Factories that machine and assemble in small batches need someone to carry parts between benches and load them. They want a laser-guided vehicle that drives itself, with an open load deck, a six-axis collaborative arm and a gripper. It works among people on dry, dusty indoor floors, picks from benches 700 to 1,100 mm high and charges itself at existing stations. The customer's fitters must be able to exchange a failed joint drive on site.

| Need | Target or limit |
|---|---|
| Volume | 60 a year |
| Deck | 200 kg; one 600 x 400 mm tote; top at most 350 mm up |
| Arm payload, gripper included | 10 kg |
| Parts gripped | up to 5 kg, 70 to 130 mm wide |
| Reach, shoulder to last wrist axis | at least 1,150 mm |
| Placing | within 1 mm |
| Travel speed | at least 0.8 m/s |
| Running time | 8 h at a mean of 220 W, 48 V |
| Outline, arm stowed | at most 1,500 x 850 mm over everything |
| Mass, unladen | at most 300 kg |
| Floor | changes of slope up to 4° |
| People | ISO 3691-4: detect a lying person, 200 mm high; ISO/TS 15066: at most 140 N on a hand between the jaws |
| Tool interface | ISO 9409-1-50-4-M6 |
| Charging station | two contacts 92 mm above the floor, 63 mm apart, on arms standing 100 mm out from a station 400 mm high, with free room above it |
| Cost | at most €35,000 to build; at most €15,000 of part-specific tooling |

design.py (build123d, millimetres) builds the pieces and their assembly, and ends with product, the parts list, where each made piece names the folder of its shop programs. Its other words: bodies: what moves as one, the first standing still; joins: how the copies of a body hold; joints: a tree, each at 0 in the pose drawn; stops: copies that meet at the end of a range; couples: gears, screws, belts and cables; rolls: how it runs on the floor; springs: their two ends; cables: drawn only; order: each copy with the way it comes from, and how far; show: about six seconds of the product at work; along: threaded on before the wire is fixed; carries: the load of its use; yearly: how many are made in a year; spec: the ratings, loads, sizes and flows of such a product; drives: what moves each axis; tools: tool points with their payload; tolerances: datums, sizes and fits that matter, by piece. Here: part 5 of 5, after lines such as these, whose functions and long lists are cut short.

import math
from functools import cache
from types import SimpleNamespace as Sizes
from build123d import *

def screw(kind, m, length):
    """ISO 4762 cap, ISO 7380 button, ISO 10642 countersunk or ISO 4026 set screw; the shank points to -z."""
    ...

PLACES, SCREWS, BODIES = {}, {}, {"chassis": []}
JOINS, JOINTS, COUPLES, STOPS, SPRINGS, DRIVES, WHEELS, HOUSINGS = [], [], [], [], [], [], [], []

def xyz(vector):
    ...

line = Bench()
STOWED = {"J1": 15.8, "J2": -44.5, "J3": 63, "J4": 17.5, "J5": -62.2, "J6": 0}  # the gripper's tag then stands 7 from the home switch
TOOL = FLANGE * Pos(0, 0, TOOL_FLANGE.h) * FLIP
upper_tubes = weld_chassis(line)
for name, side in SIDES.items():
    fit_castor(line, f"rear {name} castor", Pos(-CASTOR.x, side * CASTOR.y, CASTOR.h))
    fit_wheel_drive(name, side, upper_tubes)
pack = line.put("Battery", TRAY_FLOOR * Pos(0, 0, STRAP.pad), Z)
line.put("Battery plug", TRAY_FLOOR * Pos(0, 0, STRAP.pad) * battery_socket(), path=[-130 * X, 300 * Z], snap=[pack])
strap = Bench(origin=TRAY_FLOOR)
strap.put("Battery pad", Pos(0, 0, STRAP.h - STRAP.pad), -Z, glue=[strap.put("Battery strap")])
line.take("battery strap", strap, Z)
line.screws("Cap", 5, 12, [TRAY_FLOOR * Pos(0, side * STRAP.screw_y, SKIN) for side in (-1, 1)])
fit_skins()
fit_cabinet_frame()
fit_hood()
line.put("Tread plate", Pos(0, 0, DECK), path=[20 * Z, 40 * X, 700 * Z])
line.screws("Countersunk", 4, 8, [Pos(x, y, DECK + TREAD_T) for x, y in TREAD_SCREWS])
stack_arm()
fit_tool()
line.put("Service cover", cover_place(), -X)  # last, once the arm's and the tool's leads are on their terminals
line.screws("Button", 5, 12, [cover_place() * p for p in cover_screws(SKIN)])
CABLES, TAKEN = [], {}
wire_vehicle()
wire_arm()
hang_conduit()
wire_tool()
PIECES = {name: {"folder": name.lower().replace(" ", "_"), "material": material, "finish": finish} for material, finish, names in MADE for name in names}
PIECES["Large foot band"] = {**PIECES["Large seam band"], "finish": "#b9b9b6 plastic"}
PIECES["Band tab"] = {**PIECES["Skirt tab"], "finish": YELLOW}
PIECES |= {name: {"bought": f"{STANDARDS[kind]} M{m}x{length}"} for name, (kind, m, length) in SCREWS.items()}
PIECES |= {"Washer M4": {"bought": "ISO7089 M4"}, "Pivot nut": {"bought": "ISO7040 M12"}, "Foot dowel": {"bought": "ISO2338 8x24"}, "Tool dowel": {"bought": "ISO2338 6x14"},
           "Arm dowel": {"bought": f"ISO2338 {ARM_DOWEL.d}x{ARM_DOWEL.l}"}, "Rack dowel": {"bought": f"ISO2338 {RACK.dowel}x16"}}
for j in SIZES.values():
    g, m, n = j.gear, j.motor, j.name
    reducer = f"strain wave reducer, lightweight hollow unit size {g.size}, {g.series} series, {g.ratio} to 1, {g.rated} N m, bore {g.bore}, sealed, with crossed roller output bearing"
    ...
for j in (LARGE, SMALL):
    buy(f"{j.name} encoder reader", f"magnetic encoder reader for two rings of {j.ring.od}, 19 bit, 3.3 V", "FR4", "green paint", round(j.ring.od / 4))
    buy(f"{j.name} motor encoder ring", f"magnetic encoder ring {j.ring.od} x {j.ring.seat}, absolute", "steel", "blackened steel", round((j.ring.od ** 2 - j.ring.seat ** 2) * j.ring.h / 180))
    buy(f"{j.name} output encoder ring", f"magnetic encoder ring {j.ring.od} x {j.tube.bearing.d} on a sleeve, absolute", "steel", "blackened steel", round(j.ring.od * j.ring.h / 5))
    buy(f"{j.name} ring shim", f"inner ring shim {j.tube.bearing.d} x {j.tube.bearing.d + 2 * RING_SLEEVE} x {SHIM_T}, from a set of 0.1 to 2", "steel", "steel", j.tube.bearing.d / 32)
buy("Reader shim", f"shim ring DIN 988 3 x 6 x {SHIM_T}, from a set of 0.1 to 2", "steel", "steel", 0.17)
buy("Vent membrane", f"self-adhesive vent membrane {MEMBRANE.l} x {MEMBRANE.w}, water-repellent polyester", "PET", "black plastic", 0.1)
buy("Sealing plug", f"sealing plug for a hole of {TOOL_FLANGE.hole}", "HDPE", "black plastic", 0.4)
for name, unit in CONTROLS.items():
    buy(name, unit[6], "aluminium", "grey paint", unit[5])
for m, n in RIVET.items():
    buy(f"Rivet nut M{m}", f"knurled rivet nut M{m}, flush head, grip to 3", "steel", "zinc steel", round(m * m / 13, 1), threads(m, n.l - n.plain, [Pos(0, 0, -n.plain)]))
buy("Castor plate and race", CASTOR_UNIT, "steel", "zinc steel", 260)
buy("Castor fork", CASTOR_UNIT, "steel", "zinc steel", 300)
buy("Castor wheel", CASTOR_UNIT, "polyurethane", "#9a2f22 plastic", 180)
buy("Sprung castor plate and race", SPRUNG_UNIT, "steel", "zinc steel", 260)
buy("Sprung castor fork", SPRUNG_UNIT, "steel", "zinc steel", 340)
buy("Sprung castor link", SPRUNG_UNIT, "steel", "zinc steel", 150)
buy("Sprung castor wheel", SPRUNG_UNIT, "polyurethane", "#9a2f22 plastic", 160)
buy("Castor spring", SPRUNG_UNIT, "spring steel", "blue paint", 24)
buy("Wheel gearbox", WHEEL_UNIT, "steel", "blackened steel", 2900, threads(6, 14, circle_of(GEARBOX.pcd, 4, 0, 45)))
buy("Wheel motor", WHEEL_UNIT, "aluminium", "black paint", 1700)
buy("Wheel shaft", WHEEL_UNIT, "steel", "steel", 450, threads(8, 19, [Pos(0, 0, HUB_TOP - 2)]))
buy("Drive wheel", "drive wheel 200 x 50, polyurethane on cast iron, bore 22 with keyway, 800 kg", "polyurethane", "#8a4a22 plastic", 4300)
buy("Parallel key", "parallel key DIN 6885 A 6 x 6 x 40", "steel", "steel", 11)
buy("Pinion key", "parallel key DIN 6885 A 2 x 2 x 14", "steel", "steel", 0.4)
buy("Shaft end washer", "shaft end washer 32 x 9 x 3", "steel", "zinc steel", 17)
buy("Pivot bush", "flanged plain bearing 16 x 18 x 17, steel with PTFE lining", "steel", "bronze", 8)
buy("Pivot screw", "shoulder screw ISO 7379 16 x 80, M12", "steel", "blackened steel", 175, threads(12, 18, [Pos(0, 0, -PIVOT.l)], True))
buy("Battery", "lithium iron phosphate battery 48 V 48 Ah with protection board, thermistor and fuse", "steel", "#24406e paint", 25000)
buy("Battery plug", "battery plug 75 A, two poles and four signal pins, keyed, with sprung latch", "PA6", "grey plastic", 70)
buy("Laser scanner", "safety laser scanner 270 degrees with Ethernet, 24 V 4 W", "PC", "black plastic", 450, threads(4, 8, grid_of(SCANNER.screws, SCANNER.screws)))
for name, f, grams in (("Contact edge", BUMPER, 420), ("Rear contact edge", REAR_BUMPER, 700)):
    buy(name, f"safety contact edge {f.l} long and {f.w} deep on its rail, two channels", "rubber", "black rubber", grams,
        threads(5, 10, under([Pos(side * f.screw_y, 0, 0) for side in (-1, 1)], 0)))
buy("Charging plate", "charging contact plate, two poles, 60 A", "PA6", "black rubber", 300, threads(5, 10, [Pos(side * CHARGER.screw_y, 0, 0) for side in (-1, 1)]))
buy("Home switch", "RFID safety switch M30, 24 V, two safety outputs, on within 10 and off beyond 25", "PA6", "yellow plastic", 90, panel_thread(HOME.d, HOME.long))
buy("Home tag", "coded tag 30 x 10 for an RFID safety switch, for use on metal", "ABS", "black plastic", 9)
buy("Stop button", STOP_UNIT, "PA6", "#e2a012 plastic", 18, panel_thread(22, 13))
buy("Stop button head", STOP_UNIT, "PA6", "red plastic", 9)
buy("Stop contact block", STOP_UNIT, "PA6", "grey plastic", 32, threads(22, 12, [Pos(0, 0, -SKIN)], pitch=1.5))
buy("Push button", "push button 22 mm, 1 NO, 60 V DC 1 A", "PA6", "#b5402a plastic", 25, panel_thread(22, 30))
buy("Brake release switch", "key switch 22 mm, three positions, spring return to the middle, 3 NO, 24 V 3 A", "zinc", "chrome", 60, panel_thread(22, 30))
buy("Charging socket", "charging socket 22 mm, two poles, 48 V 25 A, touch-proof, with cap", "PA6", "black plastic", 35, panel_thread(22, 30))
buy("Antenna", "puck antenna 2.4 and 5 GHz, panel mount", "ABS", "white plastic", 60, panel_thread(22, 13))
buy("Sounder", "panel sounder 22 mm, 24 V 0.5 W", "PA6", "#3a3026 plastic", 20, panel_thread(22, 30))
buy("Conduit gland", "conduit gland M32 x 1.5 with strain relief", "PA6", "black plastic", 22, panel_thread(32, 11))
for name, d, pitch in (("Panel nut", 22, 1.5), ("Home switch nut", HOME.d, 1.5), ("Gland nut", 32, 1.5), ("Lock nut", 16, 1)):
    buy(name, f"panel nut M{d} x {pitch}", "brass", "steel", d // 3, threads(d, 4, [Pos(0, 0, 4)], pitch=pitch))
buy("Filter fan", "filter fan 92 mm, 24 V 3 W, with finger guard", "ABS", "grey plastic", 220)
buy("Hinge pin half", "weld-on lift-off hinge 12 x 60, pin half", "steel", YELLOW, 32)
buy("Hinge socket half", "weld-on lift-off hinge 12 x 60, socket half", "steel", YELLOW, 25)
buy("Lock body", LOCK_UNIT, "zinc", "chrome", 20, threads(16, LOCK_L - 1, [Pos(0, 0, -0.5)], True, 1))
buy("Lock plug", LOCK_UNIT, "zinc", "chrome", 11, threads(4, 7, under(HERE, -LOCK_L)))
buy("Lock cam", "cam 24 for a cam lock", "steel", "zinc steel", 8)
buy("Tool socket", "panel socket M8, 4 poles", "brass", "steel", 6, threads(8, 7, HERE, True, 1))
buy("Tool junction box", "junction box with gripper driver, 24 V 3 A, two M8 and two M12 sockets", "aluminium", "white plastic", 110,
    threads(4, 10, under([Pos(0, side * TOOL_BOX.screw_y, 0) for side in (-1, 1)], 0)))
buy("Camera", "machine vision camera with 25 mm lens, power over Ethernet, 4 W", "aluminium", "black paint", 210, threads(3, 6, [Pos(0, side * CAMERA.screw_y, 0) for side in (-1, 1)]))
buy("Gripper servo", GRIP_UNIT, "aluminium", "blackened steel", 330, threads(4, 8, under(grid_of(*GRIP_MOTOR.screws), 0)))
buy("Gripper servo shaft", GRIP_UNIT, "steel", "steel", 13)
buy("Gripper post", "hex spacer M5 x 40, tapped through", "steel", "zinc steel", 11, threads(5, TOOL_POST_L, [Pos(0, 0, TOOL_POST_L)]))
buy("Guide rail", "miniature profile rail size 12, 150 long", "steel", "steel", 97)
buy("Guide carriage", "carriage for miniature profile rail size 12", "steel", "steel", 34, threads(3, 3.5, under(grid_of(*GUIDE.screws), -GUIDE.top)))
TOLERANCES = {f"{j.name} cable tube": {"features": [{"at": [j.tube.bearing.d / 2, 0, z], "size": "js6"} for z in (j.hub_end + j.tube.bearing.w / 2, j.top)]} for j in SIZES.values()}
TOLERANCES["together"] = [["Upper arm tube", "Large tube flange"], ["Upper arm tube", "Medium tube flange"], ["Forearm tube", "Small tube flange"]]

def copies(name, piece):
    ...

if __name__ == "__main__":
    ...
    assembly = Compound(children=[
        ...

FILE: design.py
        *copies("Countersunk screw M5x16, thread lock", screw("Countersunk", 5, 16)),  # Countersunk screw M5x16, thread lock
        *copies("Countersunk screw M5x20, thread lock", screw("Countersunk", 5, 20)),  # Countersunk screw M5x20, thread lock
        *copies("Countersunk screw M6x16, thread lock", screw("Countersunk", 6, 16)),  # Countersunk screw M6x16, thread lock
        *copies("Set screw M4x5, thread lock", screw("Set", 4, 5)),  # Set screw M4x5, thread lock
    ])

product = {
    "name": "Mobile manipulator: laser-guided deck vehicle with six-axis cobot arm and gripper",
    "yearly": 60,
    "pieces": PIECES,
    "bodies": BODIES,
    "joins": JOINS,
    "joints": JOINTS,
    "stops": STOPS,
    "springs": SPRINGS,
    "couples": COUPLES,
    "drives": DRIVES,
    "tools": [{"on": "Tool flange-1", "at": xyz(TOOL.position), "payload_kg": 10}],
    "rolls": {"along": [1, 0, 0], "wheels": WHEELS},  # it also turns, by the difference between its two wheels
    # 48 V, battery, 80 A fuse: to the fuse block (isolator; its main relay is latched by the start button), and on to the converter.
    # 48 V drive rail, through contactors 2 and 1 in series and then the drive fuses: each wheel servo drive (20 A, 30 at peak)
    #   and the arm controller (15 A, 25 at peak). Contactor 2 shuts first, with no load. The pre-charge unit across contactor 1 then fills
    #   the rail's 5 mF through 10 Ohm, at 5.3 A at most, and after 0.5 s contactor 1 shuts on 2 V.
    # 48 V charging, 27 A: from the charging plate through contactor 3, which is shut only when docked, so the plate is dead otherwise.
    #   The charging socket has a 25 A fuse of its own on the battery's side of the main relay, so a flat battery is charged by cable.
    # 24 V, converter, 10 A, of which 7 are used, all through the circuit protector: safety controller with scanners, home switch and coils 2 A;
    #   computer 2 A; wireless unit 1 A; the wheel drives' logic and brakes 2 A; the arm's logic 2 A; gripper 3 A; rescue battery 1 A; fans 1 A.
    #   Both fans blow in; the air leaves through the deck under the cabinet.
    # Wheels: each servo drive reaches its motor and brake by the orange cable, and its encoder by the blue one; it repeats the encoder
    #   to the safety controller, which switches the scanners' fields by speed. Each scanner sends its scans by Ethernet to the computer.
    # Arm: a 48 V pair and the blue bus cable run from the arm controller through each hollow shaft, board to board, and the bus on to the tool socket.
    #   The bus has CAN and 24 V, 1 A, which no stop cuts, so the boards and their absolute encoders stay alive.
    #   The pair has 2.5 mm2 to J2 and 1.5 to J3, whose board feeds the wrist's 0.5 mm2 through a 7 A fuse.
    #   Each driver board feeds its motor (three orange leads), its brake (24 V, chopped from the 48 V pair) and its encoder reader (3.3 V).
    #   Motor currents, lasting and at peak: J1 and J2 18 and 24 A, J3 10 and 12 A, each wrist 3.6 and 5.2 A.
    # Tool: the conduit brings the gripper's 24 V from a relay output of the safety controller to the junction box, which drives the servo,
    #   and powered Ethernet to the camera.
    # Safety inputs, 27 in all: six stop buttons, two scanners, two contact edges, the home switch, the reset button and four mirror contacts.
    #   The wheels get more than 0.1 m/s only while the home switch reads the tag, so the arm is stowed inside the vehicle's outline.
    # Protective stop, by a scanner: the contactors stay shut. The wheels brake under power at 1.2 m/s2, in 0.52 m from 1 m/s (SS1), and the arm
    #   stops on its path and is watched standing by both encoders of each joint (SS2). J1 ramps with 100 N m at most; the tyres hold 136.
    # Emergency stop, by a button or an edge: the same, with the wheels at 1.2 m/s2 too. At standstill, or at once if a ramp is missed, the safety
    #   controller drops contactors 1 and 2, the drives' torque-off inputs and the gripper's supply, and all spring brakes shut.
    # Brake release: the key switch hangs on the rescue battery, so it works on a dead vehicle. Held one way, it lifts both wheel brakes.
    #   Held the other way, the arm controller's release input passes it on to the arm's pair at 2 A; the boards then lift a joint's brake
    #   only while it is pushed, and short its motor so that it moves slowly.
    "cables": CABLES,
    "tolerances": TOLERANCES,
    "order": line.steps,
    "carries": [{"on": ["Tread plate-1"], "newtons": 2000}],
    "show": [
        {"move": {"J1": 80, "J2": -22, "J3": -5, "J4": 17, "J6": 90, "grip": 85}, "seconds": 1.3},
        {"move": {"grip": -40}, "seconds": 0.7},
        {"move": {"J1": -10, "J2": -28, "J3": 25, "J4": 53, "J6": -95}, "seconds": 1.5},
        {"move": {"grip": 85}, "seconds": 0.7},
        {"move": STOWED, "seconds": 1.2},
        {"move": {"roll": 400}, "seconds": 1.4},
    ],
    "spec": {"grams": 270000, "volts": 48, "watts": 220, "run_hours": 8},
}
